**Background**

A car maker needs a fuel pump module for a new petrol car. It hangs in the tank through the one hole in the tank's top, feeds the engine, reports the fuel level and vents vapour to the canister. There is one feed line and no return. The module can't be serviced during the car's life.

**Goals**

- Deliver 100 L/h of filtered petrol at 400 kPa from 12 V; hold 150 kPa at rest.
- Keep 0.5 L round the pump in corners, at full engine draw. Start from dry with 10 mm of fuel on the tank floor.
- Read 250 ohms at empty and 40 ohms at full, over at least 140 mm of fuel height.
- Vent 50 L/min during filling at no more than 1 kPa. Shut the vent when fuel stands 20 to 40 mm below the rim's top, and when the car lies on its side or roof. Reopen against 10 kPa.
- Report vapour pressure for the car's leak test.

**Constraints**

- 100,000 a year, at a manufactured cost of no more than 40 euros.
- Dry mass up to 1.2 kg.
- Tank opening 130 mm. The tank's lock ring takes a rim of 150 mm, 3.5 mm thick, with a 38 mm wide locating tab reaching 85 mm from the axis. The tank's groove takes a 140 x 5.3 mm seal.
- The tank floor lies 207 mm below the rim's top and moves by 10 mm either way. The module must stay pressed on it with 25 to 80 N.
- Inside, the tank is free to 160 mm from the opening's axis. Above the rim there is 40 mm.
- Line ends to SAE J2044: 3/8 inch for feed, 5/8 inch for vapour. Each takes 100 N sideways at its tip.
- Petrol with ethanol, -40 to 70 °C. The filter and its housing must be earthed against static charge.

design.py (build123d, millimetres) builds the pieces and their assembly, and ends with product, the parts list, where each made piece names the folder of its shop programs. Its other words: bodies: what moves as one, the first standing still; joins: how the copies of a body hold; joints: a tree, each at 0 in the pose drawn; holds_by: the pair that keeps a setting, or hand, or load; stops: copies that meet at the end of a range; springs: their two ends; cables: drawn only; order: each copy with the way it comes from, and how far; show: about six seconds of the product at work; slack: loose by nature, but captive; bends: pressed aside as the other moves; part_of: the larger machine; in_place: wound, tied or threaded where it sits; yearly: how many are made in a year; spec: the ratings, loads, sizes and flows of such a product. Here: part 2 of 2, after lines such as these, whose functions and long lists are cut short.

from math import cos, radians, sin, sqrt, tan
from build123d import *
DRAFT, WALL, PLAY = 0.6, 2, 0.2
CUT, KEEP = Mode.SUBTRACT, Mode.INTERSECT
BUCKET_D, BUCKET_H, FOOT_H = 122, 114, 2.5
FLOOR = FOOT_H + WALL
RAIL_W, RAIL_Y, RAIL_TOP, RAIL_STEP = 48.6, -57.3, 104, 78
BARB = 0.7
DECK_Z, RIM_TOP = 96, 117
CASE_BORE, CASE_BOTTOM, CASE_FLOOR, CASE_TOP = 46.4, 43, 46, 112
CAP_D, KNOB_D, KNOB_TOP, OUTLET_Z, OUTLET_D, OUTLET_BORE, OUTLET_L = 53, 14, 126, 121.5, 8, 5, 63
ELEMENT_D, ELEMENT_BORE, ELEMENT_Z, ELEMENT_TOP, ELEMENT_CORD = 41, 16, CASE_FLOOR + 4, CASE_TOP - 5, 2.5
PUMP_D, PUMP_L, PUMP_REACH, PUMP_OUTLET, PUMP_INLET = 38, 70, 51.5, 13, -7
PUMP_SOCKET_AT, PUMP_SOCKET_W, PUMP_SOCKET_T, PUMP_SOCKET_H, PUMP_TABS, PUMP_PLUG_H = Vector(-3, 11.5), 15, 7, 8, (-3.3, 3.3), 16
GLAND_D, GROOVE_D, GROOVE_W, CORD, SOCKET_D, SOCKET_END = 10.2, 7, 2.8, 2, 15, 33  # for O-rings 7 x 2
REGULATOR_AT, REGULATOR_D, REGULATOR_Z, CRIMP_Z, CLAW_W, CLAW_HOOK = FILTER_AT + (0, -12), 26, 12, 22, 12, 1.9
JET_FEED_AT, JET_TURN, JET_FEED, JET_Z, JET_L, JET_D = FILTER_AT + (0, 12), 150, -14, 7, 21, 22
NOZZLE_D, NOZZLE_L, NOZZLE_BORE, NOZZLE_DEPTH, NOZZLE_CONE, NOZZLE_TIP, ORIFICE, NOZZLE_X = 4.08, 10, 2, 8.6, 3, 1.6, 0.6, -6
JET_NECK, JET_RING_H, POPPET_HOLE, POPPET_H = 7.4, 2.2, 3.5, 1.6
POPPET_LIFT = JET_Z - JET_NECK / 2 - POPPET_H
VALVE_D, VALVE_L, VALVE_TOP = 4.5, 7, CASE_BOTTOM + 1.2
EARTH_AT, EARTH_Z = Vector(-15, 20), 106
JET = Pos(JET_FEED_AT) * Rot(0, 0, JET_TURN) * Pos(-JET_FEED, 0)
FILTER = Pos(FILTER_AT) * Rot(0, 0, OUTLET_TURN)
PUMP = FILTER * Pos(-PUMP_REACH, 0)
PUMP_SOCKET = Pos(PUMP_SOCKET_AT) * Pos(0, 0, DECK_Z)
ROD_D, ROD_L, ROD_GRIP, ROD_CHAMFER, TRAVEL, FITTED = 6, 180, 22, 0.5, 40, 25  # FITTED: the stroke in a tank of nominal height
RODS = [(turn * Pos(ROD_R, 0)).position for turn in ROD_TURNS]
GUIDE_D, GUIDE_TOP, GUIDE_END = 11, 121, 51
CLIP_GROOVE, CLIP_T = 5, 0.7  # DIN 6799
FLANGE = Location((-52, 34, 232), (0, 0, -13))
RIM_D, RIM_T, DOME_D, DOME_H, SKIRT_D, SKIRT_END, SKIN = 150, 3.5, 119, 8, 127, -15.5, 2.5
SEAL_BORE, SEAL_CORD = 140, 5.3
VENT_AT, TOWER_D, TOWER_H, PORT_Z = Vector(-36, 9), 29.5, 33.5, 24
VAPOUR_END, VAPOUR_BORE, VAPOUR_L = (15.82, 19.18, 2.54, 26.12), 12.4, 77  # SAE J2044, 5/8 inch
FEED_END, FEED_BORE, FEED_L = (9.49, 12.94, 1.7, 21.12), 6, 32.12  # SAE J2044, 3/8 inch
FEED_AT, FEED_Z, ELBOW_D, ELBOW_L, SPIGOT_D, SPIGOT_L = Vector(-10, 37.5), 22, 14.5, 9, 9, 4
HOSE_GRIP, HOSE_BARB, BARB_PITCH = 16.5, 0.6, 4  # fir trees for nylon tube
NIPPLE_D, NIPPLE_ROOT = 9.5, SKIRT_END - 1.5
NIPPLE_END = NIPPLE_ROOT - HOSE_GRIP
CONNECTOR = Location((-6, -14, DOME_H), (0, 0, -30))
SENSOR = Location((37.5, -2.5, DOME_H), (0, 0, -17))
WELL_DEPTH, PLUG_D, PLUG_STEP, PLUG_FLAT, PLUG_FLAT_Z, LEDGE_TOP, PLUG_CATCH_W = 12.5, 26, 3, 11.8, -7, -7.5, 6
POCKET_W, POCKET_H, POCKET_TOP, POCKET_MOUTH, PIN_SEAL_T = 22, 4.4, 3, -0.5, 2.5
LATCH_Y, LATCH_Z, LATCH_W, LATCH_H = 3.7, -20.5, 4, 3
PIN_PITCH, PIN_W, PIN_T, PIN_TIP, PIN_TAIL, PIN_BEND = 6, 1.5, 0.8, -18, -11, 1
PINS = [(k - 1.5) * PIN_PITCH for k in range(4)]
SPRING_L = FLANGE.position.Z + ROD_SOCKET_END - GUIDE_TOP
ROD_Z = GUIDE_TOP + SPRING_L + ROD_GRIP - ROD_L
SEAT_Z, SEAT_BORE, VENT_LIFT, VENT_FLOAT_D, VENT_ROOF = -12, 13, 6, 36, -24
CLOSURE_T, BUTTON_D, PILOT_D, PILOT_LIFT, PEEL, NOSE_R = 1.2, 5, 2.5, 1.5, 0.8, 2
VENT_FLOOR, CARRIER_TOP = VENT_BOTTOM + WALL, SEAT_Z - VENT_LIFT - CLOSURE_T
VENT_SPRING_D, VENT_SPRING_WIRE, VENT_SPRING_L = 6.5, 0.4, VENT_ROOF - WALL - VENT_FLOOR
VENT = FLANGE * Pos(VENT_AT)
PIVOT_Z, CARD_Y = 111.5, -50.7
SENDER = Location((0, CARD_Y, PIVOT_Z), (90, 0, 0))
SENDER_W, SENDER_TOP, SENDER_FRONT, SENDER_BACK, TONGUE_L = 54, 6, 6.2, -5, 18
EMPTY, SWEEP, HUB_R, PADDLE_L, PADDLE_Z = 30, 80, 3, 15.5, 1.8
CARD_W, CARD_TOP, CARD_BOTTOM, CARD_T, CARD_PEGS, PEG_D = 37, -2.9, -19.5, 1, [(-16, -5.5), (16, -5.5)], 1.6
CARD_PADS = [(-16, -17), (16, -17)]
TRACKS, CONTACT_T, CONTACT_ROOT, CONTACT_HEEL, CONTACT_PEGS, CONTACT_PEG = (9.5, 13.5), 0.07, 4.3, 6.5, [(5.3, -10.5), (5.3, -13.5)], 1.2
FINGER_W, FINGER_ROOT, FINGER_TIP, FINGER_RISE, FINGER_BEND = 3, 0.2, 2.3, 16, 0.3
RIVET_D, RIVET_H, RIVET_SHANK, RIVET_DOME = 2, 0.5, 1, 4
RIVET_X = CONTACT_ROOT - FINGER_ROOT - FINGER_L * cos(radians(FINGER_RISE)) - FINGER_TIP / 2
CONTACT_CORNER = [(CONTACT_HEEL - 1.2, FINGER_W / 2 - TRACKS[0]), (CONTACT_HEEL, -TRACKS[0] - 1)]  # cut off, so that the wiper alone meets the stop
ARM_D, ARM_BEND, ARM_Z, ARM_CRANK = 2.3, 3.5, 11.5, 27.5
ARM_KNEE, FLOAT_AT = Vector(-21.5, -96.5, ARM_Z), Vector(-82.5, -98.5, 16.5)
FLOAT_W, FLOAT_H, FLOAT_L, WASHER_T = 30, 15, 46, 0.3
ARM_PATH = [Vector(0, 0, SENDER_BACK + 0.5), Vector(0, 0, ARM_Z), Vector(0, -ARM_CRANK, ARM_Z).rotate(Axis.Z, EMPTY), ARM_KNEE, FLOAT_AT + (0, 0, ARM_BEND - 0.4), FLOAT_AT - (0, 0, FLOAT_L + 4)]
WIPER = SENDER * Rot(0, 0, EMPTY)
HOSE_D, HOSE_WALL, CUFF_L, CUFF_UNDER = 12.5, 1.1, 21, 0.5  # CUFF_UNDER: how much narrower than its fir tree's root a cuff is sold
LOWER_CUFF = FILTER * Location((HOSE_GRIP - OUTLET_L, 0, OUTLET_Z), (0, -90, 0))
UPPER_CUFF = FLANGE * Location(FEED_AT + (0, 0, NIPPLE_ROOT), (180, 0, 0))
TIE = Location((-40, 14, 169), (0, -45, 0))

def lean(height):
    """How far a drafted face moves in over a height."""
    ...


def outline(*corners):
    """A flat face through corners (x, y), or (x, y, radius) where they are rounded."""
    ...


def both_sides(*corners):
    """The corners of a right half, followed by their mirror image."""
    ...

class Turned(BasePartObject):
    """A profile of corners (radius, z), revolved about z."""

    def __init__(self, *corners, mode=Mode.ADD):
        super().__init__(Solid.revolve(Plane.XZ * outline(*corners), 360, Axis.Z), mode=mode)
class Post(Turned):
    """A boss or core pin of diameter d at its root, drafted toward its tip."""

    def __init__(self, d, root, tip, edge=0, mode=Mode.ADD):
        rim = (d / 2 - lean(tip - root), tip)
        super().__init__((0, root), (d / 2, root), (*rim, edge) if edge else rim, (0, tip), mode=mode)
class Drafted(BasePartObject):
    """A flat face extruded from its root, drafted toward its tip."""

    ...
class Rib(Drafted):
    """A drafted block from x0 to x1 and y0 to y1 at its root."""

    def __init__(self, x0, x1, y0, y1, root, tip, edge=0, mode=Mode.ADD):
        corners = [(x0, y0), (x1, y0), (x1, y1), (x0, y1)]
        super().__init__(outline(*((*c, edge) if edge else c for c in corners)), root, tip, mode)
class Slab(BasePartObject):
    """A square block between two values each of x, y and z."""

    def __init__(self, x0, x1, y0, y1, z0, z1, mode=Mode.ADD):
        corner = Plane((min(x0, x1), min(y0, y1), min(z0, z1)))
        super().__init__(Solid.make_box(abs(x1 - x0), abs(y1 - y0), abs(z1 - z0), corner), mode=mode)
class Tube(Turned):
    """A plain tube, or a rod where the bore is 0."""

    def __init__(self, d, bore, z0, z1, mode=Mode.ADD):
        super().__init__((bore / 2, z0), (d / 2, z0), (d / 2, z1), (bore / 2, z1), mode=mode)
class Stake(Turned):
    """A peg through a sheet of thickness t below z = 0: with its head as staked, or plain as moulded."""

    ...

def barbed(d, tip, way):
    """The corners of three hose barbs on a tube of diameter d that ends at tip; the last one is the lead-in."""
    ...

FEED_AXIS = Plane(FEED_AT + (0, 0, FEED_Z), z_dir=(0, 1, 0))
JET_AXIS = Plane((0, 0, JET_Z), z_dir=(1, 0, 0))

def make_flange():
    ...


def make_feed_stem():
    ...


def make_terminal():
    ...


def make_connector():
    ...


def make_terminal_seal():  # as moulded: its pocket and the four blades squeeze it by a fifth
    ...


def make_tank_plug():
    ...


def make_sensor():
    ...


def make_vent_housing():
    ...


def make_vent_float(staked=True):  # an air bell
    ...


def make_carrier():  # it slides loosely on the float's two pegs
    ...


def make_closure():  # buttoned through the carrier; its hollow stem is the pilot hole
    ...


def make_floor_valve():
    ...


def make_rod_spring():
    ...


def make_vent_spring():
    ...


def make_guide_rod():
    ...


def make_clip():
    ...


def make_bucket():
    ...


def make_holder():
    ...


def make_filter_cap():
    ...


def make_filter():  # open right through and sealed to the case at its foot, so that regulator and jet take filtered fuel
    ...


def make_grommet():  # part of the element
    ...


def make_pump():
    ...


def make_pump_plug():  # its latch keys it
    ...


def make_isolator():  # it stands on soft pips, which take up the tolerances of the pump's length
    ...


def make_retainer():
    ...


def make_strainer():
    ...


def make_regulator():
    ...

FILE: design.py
def jet_bore():
    """Feed passage, nozzle seat, throat and diffuser."""
    seat = (NOZZLE_D - 0.08) / 2
    return Turned((0, JET_FEED), (1.4, JET_FEED), (1.5, NOZZLE_X), (seat, NOZZLE_X), (seat, 0), (2.15, 0), (2.3, JET_L - 7), (3, JET_L), (0, JET_L), mode=Mode.PRIVATE)

def make_jet_pump():
    shoulder, top, roof = CASE_BOTTOM - 2 - GROOVE_W - FLOOR, VALVE_TOP - FLOOR, JET_Z + 3.5
    with BuildPart() as jet:
        Post(JET_D + 0.1, JET_Z, 0)
        Post(JET_D + 0.1, JET_Z, roof + WALL, edge=2)
        Post(JET_D - 3.6, 0, roof, mode=CUT)
        Rib(-JET_D / 2 + 1.6, 0, -3.8, 3.8, roof + 0.5, JET_Z)
        with Locations(JET_AXIS):
            Tube(JET_NECK, 0, JET_FEED, -0.1)
            Tube(8.4, 0, JET_D / 2 - 1.7, JET_L)
        with Locations((JET_FEED, 0)):
            Post(GLAND_D - PLAY + 2 * lean(shoulder - JET_Z), JET_Z, shoulder)
            Post(GLAND_D - PLAY + 2 * lean(shoulder - JET_Z), JET_Z, JET_Z - JET_NECK / 2, edge=2)
            Turned((0, shoulder), (GROOVE_D / 2, shoulder), (GROOVE_D / 2, top - 1), (GROOVE_D / 2 - 0.4, top), (0, top))
            Tube(VALVE_D - PLAY, 0, top - VALVE_L, top, mode=CUT)
            Post(VALVE_D - 1, top - VALVE_L, JET_Z - 1.5, mode=CUT)
        add(JET_AXIS * jet_bore(), mode=CUT)
    return jet.part


def make_holding_valve():  # it keeps the line's pressure from leaking away through the jet at rest
    with BuildPart() as valve:
        Tube(VALVE_D, 2, -VALVE_L, 0)
    return valve.part


def make_nozzle():  # knurled at the outer end of its seat
    r, point = NOZZLE_D / 2, NOZZLE_BORE / 2 / tan(radians(59))
    with BuildPart() as nozzle:
        Turned((NOZZLE_BORE / 2, 0), (r - 0.2, 0), (r, 0.2), (r, NOZZLE_L - NOZZLE_CONE), (NOZZLE_TIP / 2, NOZZLE_L), (0, NOZZLE_L), (0, NOZZLE_DEPTH), (NOZZLE_BORE / 2, NOZZLE_DEPTH - point))
        Tube(ORIFICE, 0, 0, NOZZLE_L, mode=CUT)
    return nozzle.part


def gable():
    """The room under the sender's two stop faces."""
    slant = radians(SWEEP - EMPTY)
    apex = HUB_R / sin(slant)
    return Solid.extrude(outline((0, apex), *both_sides((15, apex - 15 / tan(slant)))), (0, 0, SENDER_FRONT))


def sender_body():
    half = SENDER_W / 2
    front = outline(*both_sides((half, RAIL_TOP - PIVOT_Z), (half, SENDER_TOP, 2.5), (12.5, SENDER_TOP, 1), (6.5, 1.5, 1), (0, SENDER_TOP + 2, 4)))
    return Drafted(front, SENDER_BACK, SENDER_FRONT, mode=Mode.PRIVATE)


def make_sender_housing(staked=True):
    foot, step = RAIL_TOP - PIVOT_Z, RAIL_STEP - PIVOT_Z - PLAY
    plate, leg, roof = SENDER_FRONT - WALL, RAIL_W / 2 + PLAY, SENDER_TOP - WALL
    with BuildPart() as housing:
        add(sender_body())
        Drafted(outline(*both_sides((leg, foot - 1), (leg, roof), (13.2, roof), (7, -0.7), (2.7, -0.7), (2.7, CARD_TOP + 0.3))), SENDER_BACK, 0, mode=CUT)
        Drafted(outline((leg - 0.1, foot - 1), (leg - 0.1, roof - 0.1), (13.3, roof - 0.1), (9, 0.6), (9, -1), (12, -3.2), (18, -3.2), (18, foot - 1)), 0, plate, mode=CUT)
        Slab(17.8, 19.8, -3, 3.5, plate, SENDER_FRONT, mode=CUT)
        Slab(18.2, 19.8, -6, -3, plate, SENDER_FRONT, mode=CUT)
        Slab(12.3, 13.5, -2.8, 2.5, plate, SENDER_FRONT, mode=CUT)
        hook = leg - PLAY - BARB
        Drafted(outline((leg, foot + 1), (leg, step), (hook, step), (hook, step - 0.6), (leg + 0.8, step - 4), (leg + 2.2, step - 4), (leg + 2.2, foot + 1)), SENDER_BACK, 1)
        Rib(CARD_W / 2 + 1.4, RAIL_W / 2 - WALL - 0.3, foot - TONGUE_L, roof + 1, plate, SENDER_BACK)  # a tongue that stands in the rail's pocket
        split(bisect_by=Plane.YZ)
        mirror(about=Plane.YZ)
        add(gable(), mode=CUT)
        Tube(2 * HUB_R + 0.6, 0, 0, plate, mode=CUT)
        Tube(2 * HUB_R + 2, 0, plate, SENDER_FRONT)  # front bearing
        Tube(ARM_D + PLAY, 0, SENDER_BACK, SENDER_FRONT, mode=CUT)
        Slab(-10, -5.5, -2, 6, SENDER_BACK, SENDER_BACK + 2.4, mode=CUT)  # way out for the wires
        with Locations(*CARD_PEGS):
            Stake(PEG_D, CARD_T, staked)
    return housing.part


def make_card():  # fired thick film on alumina; its printed tracks are left off
    with BuildPart() as card:
        with BuildSketch():
            with Locations((0, (CARD_TOP + CARD_BOTTOM) / 2)):
                Rectangle(CARD_W, CARD_TOP - CARD_BOTTOM)
            with Locations(*CARD_PEGS):
                Circle(PEG_D / 2 + 0.05, mode=CUT)
        extrude(amount=CARD_T)
    return card.part

def prong_gap():
    """The slot between the wiper's prongs, with two lips that close over the arm."""
    r = ARM_D / 2
    slot = outline(*both_sides((r + 0.15, PADDLE_Z), (r, ARM_Z + 1), (r - 0.5, ARM_Z + 1), (r - 0.5, ARM_Z + 1.3), (r + 0.25, ARM_Z + 2.5)))
    return Solid.extrude(Plane.XZ.offset(4.4) * slot, (0, -4, 0))


def make_wiper(staked=True):
    front, lug, wide = PADDLE_Z + WALL, radians(SWEEP - 2 * EMPTY), CONTACT_HEEL + 0.1
    with BuildPart() as wiper:
        with BuildSketch(Plane.XY.offset(PADDLE_Z)):
            shoulder = (wide, (HUB_R - wide * cos(lug)) / sin(lug))
            add(outline((-HUB_R, 0), (-HUB_R, -PADDLE_L, 1.5), (wide, -PADDLE_L, 1), shoulder, (HUB_R * cos(lug), HUB_R * sin(lug))))
        extrude(amount=WALL)
        Tube(2 * HUB_R - PLAY, 0, PLAY, SENDER_FRONT - WALL - PLAY / 2)
        Tube(ARM_D + 0.1, 0, 0, SENDER_FRONT, mode=CUT)
        Rib(-HUB_R, HUB_R, -11.8, -9.2, front, ARM_Z + 1)  # the fork that takes the arm's torque
        Rib(-ARM_D / 2 - 0.05, ARM_D / 2 + 0.05, -12, -9, ARM_Z + 1, ARM_Z - ARM_D / 2, mode=CUT)
        Rib(-2.7, 2.7, -8, -4.8, front, ARM_Z + 2.5)  # the prongs that keep it in
        add(prong_gap(), mode=CUT)
        with Locations(*[(x, y, PADDLE_Z) for x, y in CONTACT_PEGS]):
            Stake(CONTACT_PEG, CONTACT_T, staked)
    return wiper.part


def make_contact():  # two sprung fingers, each with a rivet
    z, pad, low = PADDLE_Z - CONTACT_T / 2, RIVET_H + CONTACT_T / 2, -TRACKS[1] - FINGER_W / 2
    with BuildPart() as contact:
        with BuildSketch(Plane.XY.offset(PADDLE_Z)):
            add(outline(*CONTACT_CORNER, (CONTACT_HEEL, low), (CONTACT_ROOT, low), (CONTACT_ROOT, FINGER_W / 2 - TRACKS[0])))
            with Locations(*CONTACT_PEGS):
                Circle(CONTACT_PEG / 2 + 0.05, mode=CUT)
        extrude(amount=-CONTACT_T)
        for r in TRACKS:
            with BuildSketch(Plane.XZ.offset(r)):
                with BuildLine():
                    FilletPolyline((CONTACT_ROOT, z), (CONTACT_ROOT - FINGER_ROOT, z), (RIVET_X + FINGER_TIP / 2, pad), (RIVET_X - FINGER_TIP / 2, pad), radius=FINGER_BEND + CONTACT_T / 2)
                trace(line_width=CONTACT_T)
            extrude(amount=FINGER_W / 2, both=True)
        with Locations(*[(RIVET_X, -r) for r in TRACKS]):
            Tube(RIVET_SHANK + 0.1, 0, 0, 1, mode=CUT)
    return contact.part

def make_rivet():  # as headed over; its domed face bears on z = 0
    with BuildPart() as rivet:
        with Locations((0, 0, RIVET_DOME)):
            Sphere(RIVET_DOME)
        Tube(RIVET_D, 0, 0, RIVET_H, mode=KEEP)
        Tube(RIVET_SHANK + 0.1, 0, RIVET_H, RIVET_H + CONTACT_T)
        Tube(1.6 * RIVET_SHANK, 0, RIVET_H + CONTACT_T, RIVET_H + CONTACT_T + 0.35)
    return rivet.part


def make_float_arm():
    with BuildPart() as arm:
        with BuildLine():
            FilletPolyline(*ARM_PATH, radius=ARM_BEND)
        with BuildSketch(Plane(ARM_PATH[0])):
            Circle(ARM_D / 2)
        sweep()
    return arm.part


def make_level_float():
    with BuildPart() as foam:
        with BuildSketch():
            SlotOverall(FLOAT_W, FLOAT_H)
        extrude(amount=-FLOAT_L)
        fillet(foam.edges().filter_by(Plane.XY), 1.5)
        Tube(ARM_D + 0.5, 0, -FLOAT_L, 0, mode=CUT)
    return foam.part


def make_push_washer():
    with BuildPart() as washer:
        Tube(8, ARM_D - 0.05, -WASHER_T, 0)
    return washer.part


def make_o_ring(bore, cord):
    with BuildPart() as ring:
        Torus((bore + cord) / 2, cord / 2)
    return ring.part


def make_cuff(d):
    """The smooth end of the feed hose, as it lies stretched over a fir tree of diameter d; it bulges at each barb."""
    r = (d - CUFF_UNDER) / 2
    with BuildPart() as cuff:
        Tube(d + 2 * HOSE_WALL, 0, 0, CUFF_L)
        for n in (1, 2, 3):
            crest = HOSE_GRIP - n * BARB_PITCH
            Tube(d + 2 * (HOSE_WALL + HOSE_BARB - PLAY), 0, crest - 1, crest + 1.8)
        Turned((0, 0), ((d - PLAY) / 2, 0), *barbed(d - PLAY, HOSE_GRIP, 1)[:-1], (r, HOSE_GRIP - 0.5), (r, CUFF_L), (0, CUFF_L), mode=CUT)
    return cuff.part


def make_cable_tie():
    with BuildPart() as tie:
        Tube(7.6, 5.6, -1.25, 1.25)
        Slab(-6.8, -3.2, -4.5, 0.5, -2.35, 2.35)
    return tie.part


def make_earth_tab():
    with BuildPart() as tab:
        Slab(-1.4, 1.4, -0.4, 0.4, 0, 7)
        Slab(-1.5, 1.5, -0.4, 0.4, -4, 0)
    return tab.part


if __name__ == "__main__":
    rod, spring, clip, terminal, rivet, ring = make_guide_rod(), make_rod_spring(), make_clip(), make_terminal(), make_rivet(), make_o_ring(GROOVE_D, CORD)
    assembly = Compound(children=[
        make_bucket(),  # Bucket-1
        make_holder(),  # Holder-1
        FILTER * make_filter_cap(),  # Filter cap-1
        FILTER * make_filter(),  # Filter element-1
        FILTER * make_grommet(),  # Filter grommet-1
        FILTER * Pos(0, 0, ELEMENT_Z + 3) * make_o_ring(ELEMENT_D, ELEMENT_CORD),  # Filter O-ring-1
        PUMP * make_pump(),  # Pump-1
        PUMP * PUMP_SOCKET * make_pump_plug(),  # Pump plug-1
        PUMP * make_isolator(),  # Isolator-1
        Pos(PUMP.position) * make_retainer(),  # Retainer-1
        PUMP * make_strainer(),  # Strainer-1
        Pos(REGULATOR_AT) * make_regulator(),  # Regulator-1
        JET * Pos(0, 0, FLOOR) * make_jet_pump(),  # Jet pump-1
        JET * Pos(NOZZLE_X, 0, FLOOR + JET_Z) * Rot(0, 90, 0) * make_nozzle(),  # Nozzle-1
        Pos(JET_FEED_AT) * Pos(0, 0, VALVE_TOP) * make_holding_valve(),  # Holding valve-1
        JET * Pos(0, 0, FLOOR) * make_floor_valve(),  # Floor valve-1
        Pos(EARTH_AT) * Pos(0, 0, EARTH_Z) * make_earth_tab(),  # Earth tab-1
        PUMP * Pos(PUMP_OUTLET, 0, DECK_Z + 5) * ring,  # O-ring-1
        Pos(REGULATOR_AT) * Pos(0, 0, SOCKET_END + 4) * ring,  # O-ring-2
        Pos(JET_FEED_AT) * Pos(0, 0, CASE_BOTTOM - 2 - GROOVE_W / 2) * ring,  # O-ring-3
        FLANGE * SENSOR * Pos(0, 0, -3) * ring,  # O-ring-4
        FLANGE * make_flange(),  # Flange-1
        FLANGE * Pos(0, 0, SEAL_CORD / 2) * make_o_ring(SEAL_BORE, SEAL_CORD),  # Tank seal-1
        FLANGE * FEED_AXIS.location * Pos(0, 0, ELBOW_L + 3) * make_feed_stem(),  # Feed stem-1
        FLANGE * CONNECTOR * make_connector(),  # Connector-1
        *[FLANGE * CONNECTOR * Pos(x, 0) * terminal for x in PINS],  # Terminal
        FLANGE * CONNECTOR * Pos(0, 0, -PLUG_STEP - GROOVE_W / 2) * make_o_ring(PLUG_D, CORD),  # Connector O-ring-1
        FLANGE * CONNECTOR * Pos(0, 0, POCKET_TOP) * make_terminal_seal(),  # Terminal seal-1
        FLANGE * CONNECTOR * make_tank_plug(),  # Tank plug-1
        FLANGE * SENSOR * make_sensor(),  # Pressure sensor-1
        VENT * make_vent_housing(),  # Vent housing-1
        VENT * make_vent_float(),  # Vent float-1
        VENT * Pos(0, 0, CARRIER_TOP) * make_carrier(),  # Closure carrier-1
        VENT * Pos(0, 0, CARRIER_TOP) * make_closure(),  # Closure-1
        VENT * Pos(0, 0, VENT_FLOOR) * make_vent_spring(),  # Vent spring-1
        *[Pos(at) * Pos(0, 0, ROD_Z) * rod for at in RODS],  # Guide rod
        *[Pos(at) * Pos(0, 0, GUIDE_TOP) * spring for at in RODS],  # Rod spring
        *[Pos(at) * Pos(0, 0, GUIDE_END - CLIP_T) * clip for at in RODS],  # Stop clip
        SENDER * make_sender_housing(),  # Sender housing-1
        SENDER * Pos(0, 0, -CARD_T) * make_card(),  # Resistor card-1
        WIPER * make_wiper(),  # Wiper-1
        WIPER * make_contact(),  # Contact-1
        *[WIPER * Pos(RIVET_X, -r) * rivet for r in TRACKS],  # Contact rivet
        SENDER * make_float_arm(),  # Float arm-1
        SENDER * Pos(FLOAT_AT) * make_level_float(),  # Level float-1
        SENDER * Pos(FLOAT_AT) * Pos(0, 0, -FLOAT_L - PLAY) * make_push_washer(),  # Push washer-1
        LOWER_CUFF * make_cuff(OUTLET_D),  # Lower hose end-1
        UPPER_CUFF * make_cuff(NIPPLE_D),  # Upper hose end-1
        TIE * make_cable_tie(),  # Cable tie-1
    ])


def made(folder, material, finish, **more):
    return {"folder": folder, "material": material, "finish": finish, **more}


def bought(name, material, finish, grams, **more):
    return {"bought": name, "material": material, "finish": finish, "grams": grams, **more}


def point(frame, *at):
    return (frame * Pos(*at)).position


def way(frame, *along):
    return point(frame, *along) - frame.position


def put(copies, side=None, travel=0):
    return {"put": [copies] if isinstance(copies, str) else copies, **({"from": side, "travel": travel} if side else {})}


def wire(d, finish, *through):
    return {"d": d, "finish": finish, "through": through}


def from_pin(n):
    """From a terminal's tail down out of the tank plug."""
    return [("flange", point(FLANGE * CONNECTOR, PINS[n], 0, z), DOWN) for z in (PIN_TAIL, LATCH_Z - 6)]


def at_pump(n, heading):
    """Between the top of the pump plug and one of the pump's tabs."""
    return [("bucket", point(PUMP * PUMP_SOCKET, PUMP_TABS[n], 0, z), heading) for z in (PUMP_PLUG_H + 2, PUMP_SOCKET_H - 1)][::-heading[2]]


def in_tie(x, y):
    return "bucket", point(TIE, x, y, 0), way(TIE, 0, 0, -1)


def to_card(n):
    """Down through the notch in the sender's roof to a pad on the card."""
    x, y = CARD_PADS[n]
    return [("bucket", point(SENDER, -8.7 + 1.9 * n, 3, -3.8), DOWN), ("bucket", point(SENDER, -8.7 + 4 * n, -6, -3.5)), ("bucket", point(SENDER, x, y + 2, -3)), ("bucket", point(SENDER, x, y, -CARD_T), FRONT)]


UP, DOWN, FRONT, BACK = (0, 0, 1), (0, 0, -1), (0, -1, 0), (0, 1, 0)
TERMINALS = [f"Terminal-{n + 1}" for n in range(len(PINS))]
ACETAL, FKM, STAINLESS, SPRING_STEEL = "acetal (POM)", "rubber FKM", "stainless steel 304", "stainless spring steel 301"
RIVETS = [f"Contact rivet-{n + 1}" for n in range(len(TRACKS))]
ELEMENT = "pleated paper fuel filter element 41 x 57, 10 um, with a rubber grommet for a 12 mm spigot"
WHITE, BLACK = "#f1efec plastic", "#161616 plastic"

product = {
    "name": "Fuel pump module",
    "yearly": 100000,
    "pieces": {
        "Bucket": made("bucket", ACETAL, "#e6e5e3 plastic"),
        "Holder": made("holder", ACETAL, BLACK),  # a conductive grade, as are the cap, jet pump, feed stem and flange
        "Filter cap": made("filter_cap", ACETAL, BLACK),
        "Retainer": made("retainer", ACETAL, WHITE),
        "Isolator": made("isolator", FKM, "black rubber"),
        "Jet pump": made("jet_pump", ACETAL, BLACK),
        "Nozzle": made("nozzle", "brass C360", "brass"),
        "Floor valve": made("floor_valve", FKM, "black rubber"),
        "Flange": made("flange", ACETAL, "#454240 plastic"),
        "Feed stem": made("feed_stem", ACETAL, "#454240 plastic"),
        "Connector": made("connector", ACETAL, BLACK),
        "Terminal": made("terminal", "brass C260", "tin"),
        "Terminal seal": made("terminal_seal", FKM, "black rubber"),
        "Vent housing": made("vent_housing", ACETAL, "#00714c plastic"),
        "Vent float": made("vent_float", ACETAL, WHITE, set=True),
        "Closure carrier": made("carrier", ACETAL, WHITE),
        "Closure": made("closure", FKM, "black rubber"),
        "Vent spring": made("vent_spring", STAINLESS, "stainless steel"),
        "Guide rod": made("guide_rod", STAINLESS, "stainless steel"),
        "Rod spring": made("rod_spring", STAINLESS, "stainless steel"),
        "Sender housing": made("sender_housing", ACETAL, WHITE, set=True),
        "Wiper": made("wiper", ACETAL, WHITE, set=True),
        "Contact": made("contact", SPRING_STEEL, "nickel", flexible=True),
        "Float arm": made("float_arm", SPRING_STEEL, "stainless steel"),
        "Level float": made("level_float", "foam", "#1c1c1c plastic"),  # hard, petrol-proof, closed-cell nitrile foam
        "Pump": bought("in-tank turbine fuel pump 38 mm, 12 V 72 W, 130 l/h at 4 bar, with check valve", "stainless steel", "stainless steel", 290),
        "Pump plug": bought("latching 2-way plug with 4.8 mm crimp receptacles, 10 A, fuel-proof", "PA6", BLACK, 2),
        "Tank plug": bought("latching keyed 4-way plug with 1.5 mm crimp receptacles at 6 mm pitch, 10 A, fuel-proof", "PA6", WHITE, 4),
        "Resistor card": bought("thick-film fuel level resistor on alumina, fired silver-palladium tracks with 40 bars, laser trimmed, 250 to 40 ohm between 1 and 74 degrees of an 80 degree sweep, end values held beyond, 1 W", "ceramic", "#6f5a48 plastic", 2.4),
        "Contact rivet": bought("silver-palladium contact rivet 2 x 0.5, shank 1 x 1", "copper", "silver", 0.02),
        "Strainer": bought("fuel pump inlet strainer, nylon mesh 70 um", "PA6", WHITE, 8),
        "Filter element": bought(ELEMENT, "paper", "#d9b45a plastic", 18),
        "Filter grommet": bought(ELEMENT, FKM, "black rubber", 0.9),
        "Regulator": bought("fuel pressure regulator 4 bar, 26 mm", "stainless steel", "stainless steel", 28),
        "Holding valve": bought("barbed press-in check valve cartridge 4.5 x 7, opens at 2 bar", "stainless steel", "stainless steel", 0.5),
        "Pressure sensor": bought("fuel tank pressure sensor 5 V, 3 pins", "PBT-GF30", "#202020 plastic", 16),  # the car's own plug feeds it
        "Lower hose end": bought("cuff of a corrugated nylon fuel hose in a braided sleeve, 7.5 mm bore, for an 8 mm fir tree, 10 bar", "PA12", BLACK, 1, flexible=True),  # both ends and the first cable are one hose
        "Upper hose end": bought("cuff of a corrugated nylon fuel hose in a braided sleeve, 9 mm bore, for a 9.5 mm fir tree, 10 bar", "PA12", BLACK, 1, flexible=True),
        "Tank seal": bought(f"ORING {SEAL_BORE}x{SEAL_CORD}", FKM, "black rubber", 19),
        "Connector O-ring": bought(f"ORING {PLUG_D}x{CORD}", FKM, "black rubber", 0.5),
        "Filter O-ring": bought(f"ORING {ELEMENT_D}x{ELEMENT_CORD}", FKM, "black rubber", 1.2),
        "O-ring": bought(f"ORING {GROOVE_D}x{CORD}", FKM, "black rubber", 0.2),
        "Stop clip": bought(f"DIN6799 {CLIP_GROOVE}", "stainless steel", "stainless steel", 0.3),
        "Push washer": bought("push-on retaining washer 2.3 x 8", "stainless steel", "stainless steel", 0.1),
        "Earth tab": bought("barbed press-in tab terminal 2.8 x 0.8", "brass C260", "tin", 0.2),
        "Cable tie": bought("cable tie 2.5 x 100, nylon, 80 N", "pa66", "natural white nylon", 0.3, flexible=True),
    },
    "bodies": {
        "bucket": ["Bucket-1"],
        "flange": ["Flange-1", "Tank seal-1", "Feed stem-1", "Connector-1", *TERMINALS, "Connector O-ring-1", "Terminal seal-1", "Tank plug-1", "Pressure sensor-1", "O-ring-4",
                   "Vent housing-1", "Upper hose end-1", "Guide rod-1", "Guide rod-2", "Stop clip-1", "Stop clip-2"],
        "vent float": ["Vent float-1"],
        "closure": ["Closure carrier-1", "Closure-1"],
        "floor valve": ["Floor valve-1"],
        "arm": ["Float arm-1", "Wiper-1", "Contact-1", *RIVETS, "Push washer-1"],
        "float": ["Level float-1"],
    },
    "joins": [  # the closure is buttoned in; the holding valve, earth tab, hose and push washer hold by barbs or teeth
        ["Holder-1", "Bucket-1", "snap"], ["Filter cap-1", "Holder-1", "weld"], ["Filter grommet-1", "Filter cap-1", "press"],
        ["Retainer-1", "Holder-1", "snap"], ["Strainer-1", "Pump-1", "press"], ["Earth tab-1", "Holder-1", "press"],
        ["Jet pump-1", "Bucket-1", "weld"], ["Nozzle-1", "Jet pump-1", "press"], ["Holding valve-1", "Jet pump-1", "press"], ["Regulator-1", "Holder-1", "snap"],
        ["Pump plug-1", "Pump-1", "snap"], ["Tank plug-1", "Connector-1", "snap"], ["Terminal seal-1", "Connector-1", "press"],
        ["Feed stem-1", "Flange-1", "weld"], ["Connector-1", "Flange-1", "snap"], *[["Connector-1", pin, "overmould"] for pin in TERMINALS],
        ["Pressure sensor-1", "Flange-1", "snap"], ["Vent housing-1", "Flange-1", "snap"], ["Closure-1", "Closure carrier-1", "snap"],
        ["Guide rod-1", "Flange-1", "press"], ["Guide rod-2", "Flange-1", "press"], ["Stop clip-1", "Guide rod-1", "snap"], ["Stop clip-2", "Guide rod-2", "snap"],
        ["Sender housing-1", "Bucket-1", "snap"], ["Sender housing-1", "Resistor card-1", "stake"], ["Wiper-1", "Contact-1", "stake"], *[[name, "Contact-1", "stake"] for name in RIVETS],
        ["Float arm-1", "Wiper-1", "snap"], ["Push washer-1", "Float arm-1", "press"],
        ["Lower hose end-1", "Filter cap-1", "press"], ["Upper hose end-1", "Flange-1", "press"],
        ["Tank seal-1", "Flange-1", "rests"],  # as delivered; in the car it lies under the rim
    ],

    "joints": [
        {"name": "stroke", "type": "slide", "on": "bucket", "moves": "flange", "at": RODS[0] + (0, 0, GUIDE_TOP), "axis": DOWN, "range": [0, TRAVEL]},
        {"name": "vent", "type": "slide", "on": "flange", "moves": "vent float", "at": point(VENT, 0, 0, VENT_ROOF), "axis": UP, "range": [0, VENT_LIFT], "holds_by": "load"},
        {"name": "pilot", "type": "slide", "on": "vent float", "moves": "closure", "at": point(VENT, 0, 0, CARRIER_TOP), "axis": UP, "range": [0, PILOT_LIFT], "holds_by": "load"},
        {"name": "inlet", "type": "slide", "on": "bucket", "moves": "floor valve", "at": point(JET, 0, 0, FLOOR), "axis": UP, "range": [0, POPPET_LIFT], "holds_by": "load"},
        {"name": "level", "type": "hinge", "on": "bucket", "moves": "arm", "at": SENDER.position, "axis": BACK, "range": [0, SWEEP], "holds_by": "load"},
        {"name": "swivel", "type": "hinge", "on": "arm", "moves": "float", "at": point(SENDER, *FLOAT_AT), "axis": BACK, "slack": True},
    ],
    "stops": [
        {"joint": "stroke", "at": 0, "between": ["Stop clip-1", "Holder-1"]},
        {"joint": "stroke", "at": TRAVEL, "between": ["Guide rod-1", "Bucket-1"]},
        {"joint": "vent", "at": 0, "between": ["Vent float-1", "Vent housing-1"]},
        {"joint": "vent", "at": VENT_LIFT, "between": ["Closure-1", "Flange-1"]},
        {"joint": "pilot", "at": 0, "between": ["Closure-1", "Vent float-1"]},
        {"joint": "pilot", "at": PILOT_LIFT, "between": ["Closure carrier-1", "Vent float-1"]},
        {"joint": "inlet", "at": 0, "between": ["Floor valve-1", "Bucket-1"]},
        {"joint": "inlet", "at": POPPET_LIFT, "between": ["Floor valve-1", "Jet pump-1"]},
        {"joint": "level", "at": 0, "between": ["Wiper-1", "Sender housing-1"]},
        {"joint": "level", "at": SWEEP, "between": ["Wiper-1", "Sender housing-1"]},
    ],
    "springs": [
        *[{"copy": f"Rod spring-{n}", "from": ["bucket", at + (0, 0, GUIDE_TOP)], "to": ["flange", at + (0, 0, GUIDE_TOP + SPRING_L)]} for n, at in enumerate(RODS, 1)],
        {"copy": "Vent spring-1", "from": ["flange", point(VENT, 0, 0, VENT_FLOOR)], "to": ["vent float", point(VENT, 0, 0, VENT_FLOOR + VENT_SPRING_L)]},
    ],
    "bends": [["Contact-1", "Resistor card-1"]],
    "cables": [  # the wires are soldered to the card and crimped in the plugs
        wire(HOSE_D, "#1a1a1a rubber", ("bucket", point(LOWER_CUFF, 0, 0, CUFF_L), way(LOWER_CUFF, 0, 0, 1)), ("bucket", (-55, -31, 124)), ("bucket", (-77, -41, 122)), ("bucket", (-88, -33, 122)),
             ("bucket", (-87, -12, 123)), ("flange", (-77, 26, 129)), ("flange", (-66, 66, 136)), ("flange", (-57, 76, 157)), ("flange", point(UPPER_CUFF, 0, 0, CUFF_L), UP)),  # the feed hose
        # the pump's return and supply, the sender's pair and the earth link
        wire(2.2, "#161616 rubber", *from_pin(0), ("flange", (-68, 23, 180)), ("flange", (-60, 20, 172)), in_tie(-1, 1), ("bucket", (-36, 19, 149)), ("bucket", (-35, 10, 127)), *at_pump(1, DOWN)),
        wire(2.2, "#a9a7a4 rubber", *from_pin(1), ("flange", (-66, 20, 180)), ("flange", (-60, 17, 171)), in_tie(-1, -1.3), ("bucket", (-37, 15, 149)), ("bucket", (-38, 6, 127)), *at_pump(0, DOWN)),
        *[wire(1.7, "#8c2a72 rubber", *from_pin(2 + n), ("flange", (-57 + 2 * n, 14, 186)), in_tie(1.1, 1 - 2 * n), ("bucket", (-35 + 1.7 * n, 7, 155)), ("bucket", (-41 + 1.7 * n, -6, 126)),
               ("bucket", (-38 + 3 * n, -16, 111)), ("bucket", (-28 + 2 * n, -34 + 2 * n, 116)), ("bucket", (-15 + n, -39 + 2 * n, 118.5)), ("bucket", (-9.5 + 2 * n, -44.5, 118.5)), *to_card(n)) for n in (0, 1)],
        wire(1.2, "#161616 rubber", *at_pump(1, UP), ("bucket", (-34, 12, 135)), ("bucket", (-27, 19, 151)), ("bucket", (-16, 20, 140)), ("bucket", EARTH_AT + (0, 0, EARTH_Z + 7), DOWN)),
    ],

    "order": [
        {"group": "cap", "steps": [put("Filter cap-1"), put(["Filter element-1", "Filter grommet-1"], DOWN, 15), put("Filter O-ring-1", DOWN, 10)]},
        {"group": "pump", "steps": [put("Pump-1"), put("O-ring-1", UP, 10), put("Isolator-1", DOWN, 25)]},
        {"group": "regulator", "steps": [put("Regulator-1"), put("O-ring-2", UP, 10)]},
        {"group": "connector", "steps": [put(TERMINALS), put("Connector-1", UP, 30), put("Terminal seal-1", DOWN, 30), put("Connector O-ring-1", DOWN, 25)]},  # the body is moulded round the terminals
        {"group": "sensor", "steps": [put("Pressure sensor-1"), put("O-ring-4", DOWN, 20)]},
        {"group": "closure", "steps": [put("Closure carrier-1"), put("Closure-1", UP, 10)]},
        {"group": "vent float", "steps": [put("@closure"), put("Vent float-1", DOWN, 12)]},
        {"group": "vent", "steps": [put("Vent housing-1"), put("Vent spring-1", UP, 90), put("@vent float", UP, 90)]},
        {"group": "flange", "steps": [
            put("Flange-1"), put("Feed stem-1", way(FLANGE, 0, 1, 0), 15), put("@connector", UP, 30), put("@sensor", UP, 20), put("@vent", DOWN, 80),
            put(["Guide rod-1", "Guide rod-2"], DOWN, 30), put(["Rod spring-1", "Rod spring-2"], DOWN, 165)]},
        {"group": "jet", "steps": [put("Jet pump-1"), put("Nozzle-1", way(JET, 1, 0, 0), 35), put("Holding valve-1", UP, 12), put("O-ring-3", UP, 10)]},
        {"group": "wiper", "steps": [put("Contact-1"), put(RIVETS, BACK, 5), put("Wiper-1", FRONT, 10)]},  # rivets and pegs, here and in the housing, go in plain and are staked afterwards
        {"group": "sender", "steps": [
            put("Sender housing-1"), put("@wiper", DOWN, 20), put("Resistor card-1", BACK, 15), put("Float arm-1", FRONT, 25), put("Level float-1", BACK, 55), put("Push washer-1", BACK, 10)]},
        {"group": "bucket", "steps": [put("Bucket-1"), put("Floor valve-1", UP, 120), put("@jet", UP, 120), put("@sender", UP, 50)]},
        put("Holder-1"), put("@cap", UP, 70), put("Earth tab-1", UP, 20), put("@pump", DOWN, 100), put("Retainer-1", DOWN, 15), put("Strainer-1", DOWN, 15), put("@regulator", DOWN, 30),
        put("Pump plug-1", UP, 35), put("@flange", UP, 90), put(["Stop clip-1", "Stop clip-2"], (-1, 0, 0), 10), put("@bucket", DOWN, 110),
        put("Tank plug-1", DOWN, 25), put("Lower hose end-1", way(LOWER_CUFF, 0, 0, 1), 18), put("Upper hose end-1", DOWN, 18), {"put": ["Cable tie-1"], "in_place": "tied"},
        put("Tank seal-1", UP, 50),  # it is first hooked under the vapour port
    ],
    "show": [
        {"move": {"stroke": FITTED}, "seconds": 1.1},
        {"move": {"level": SWEEP, "swivel": -SWEEP, "inlet": POPPET_LIFT}, "seconds": 1.6},
        {"move": {"vent": VENT_LIFT}, "seconds": 0.4},
        {"move": {"vent": VENT_LIFT - PILOT_LIFT, "pilot": PILOT_LIFT}, "seconds": 0.3},
        {"move": {"vent": 0, "pilot": 0, "level": 0, "swivel": 0, "inlet": 0}, "seconds": 1.6},
        {"move": {"stroke": 0}, "seconds": 1.1},
    ],
    "part_of": "petrol tank of a car",
    "spec": {
        "volts": 12, "watts": 72,  # the pump alone, fused in the car; the sender takes 10 mA at most from the gauge's own input
        "grams": 1050,
        "loads": [{"in": "Holder-1", "bar": 4}, {"on": "Flange-1", "newtons": 80, "way": DOWN, "at": point(FLANGE, 20, -20, DOME_H)},
                  {"on": "Feed stem-1", "newtons": 100, "way": DOWN, "at": point(FLANGE, *FEED_AT + (0, ELBOW_L + FEED_L, FEED_Z))},
                  {"on": "Flange-1", "newtons": 100, "way": DOWN, "at": point(VENT, 3 - VAPOUR_L, 0, PORT_Z)}],
        "flows": [
            {"of": "petrol", "bar": 4, "in": point(PUMP, PUMP_OUTLET, 0, CASE_TOP - 3), "out": point(FILTER, 3 - OUTLET_L, 0, OUTLET_Z), "bore": 3.5},
            {"of": "petrol", "bar": 4, "in": point(FLANGE, *FEED_AT + (0, 0, NIPPLE_END + 3)), "out": point(FLANGE, *FEED_AT + (0, ELBOW_L + FEED_L, FEED_Z)), "bore": 3.5},
            {"of": "petrol", "in": point(JET, 0, 6, FLOOR + 4), "out": point(JET, JET_L - 2, 0, FLOOR + JET_Z), "bore": 3.5},
            {"of": "petrol", "in": point(JET, 5, 0, FOOT_H + 1), "out": point(JET, JET_L - 2, 0, FLOOR + JET_Z), "open": {"inlet": POPPET_LIFT}, "shut": {"inlet": 0}, "bore": 1.5},
            {"of": "petrol vapour", "bar": 0.05, "in": point(VENT, 14, 0, SEAT_Z), "out": point(VENT, 3 - VAPOUR_L, 0, PORT_Z), "open": {"vent": 0}, "shut": {"vent": VENT_LIFT}, "bore": 5},
        ],
    },
}
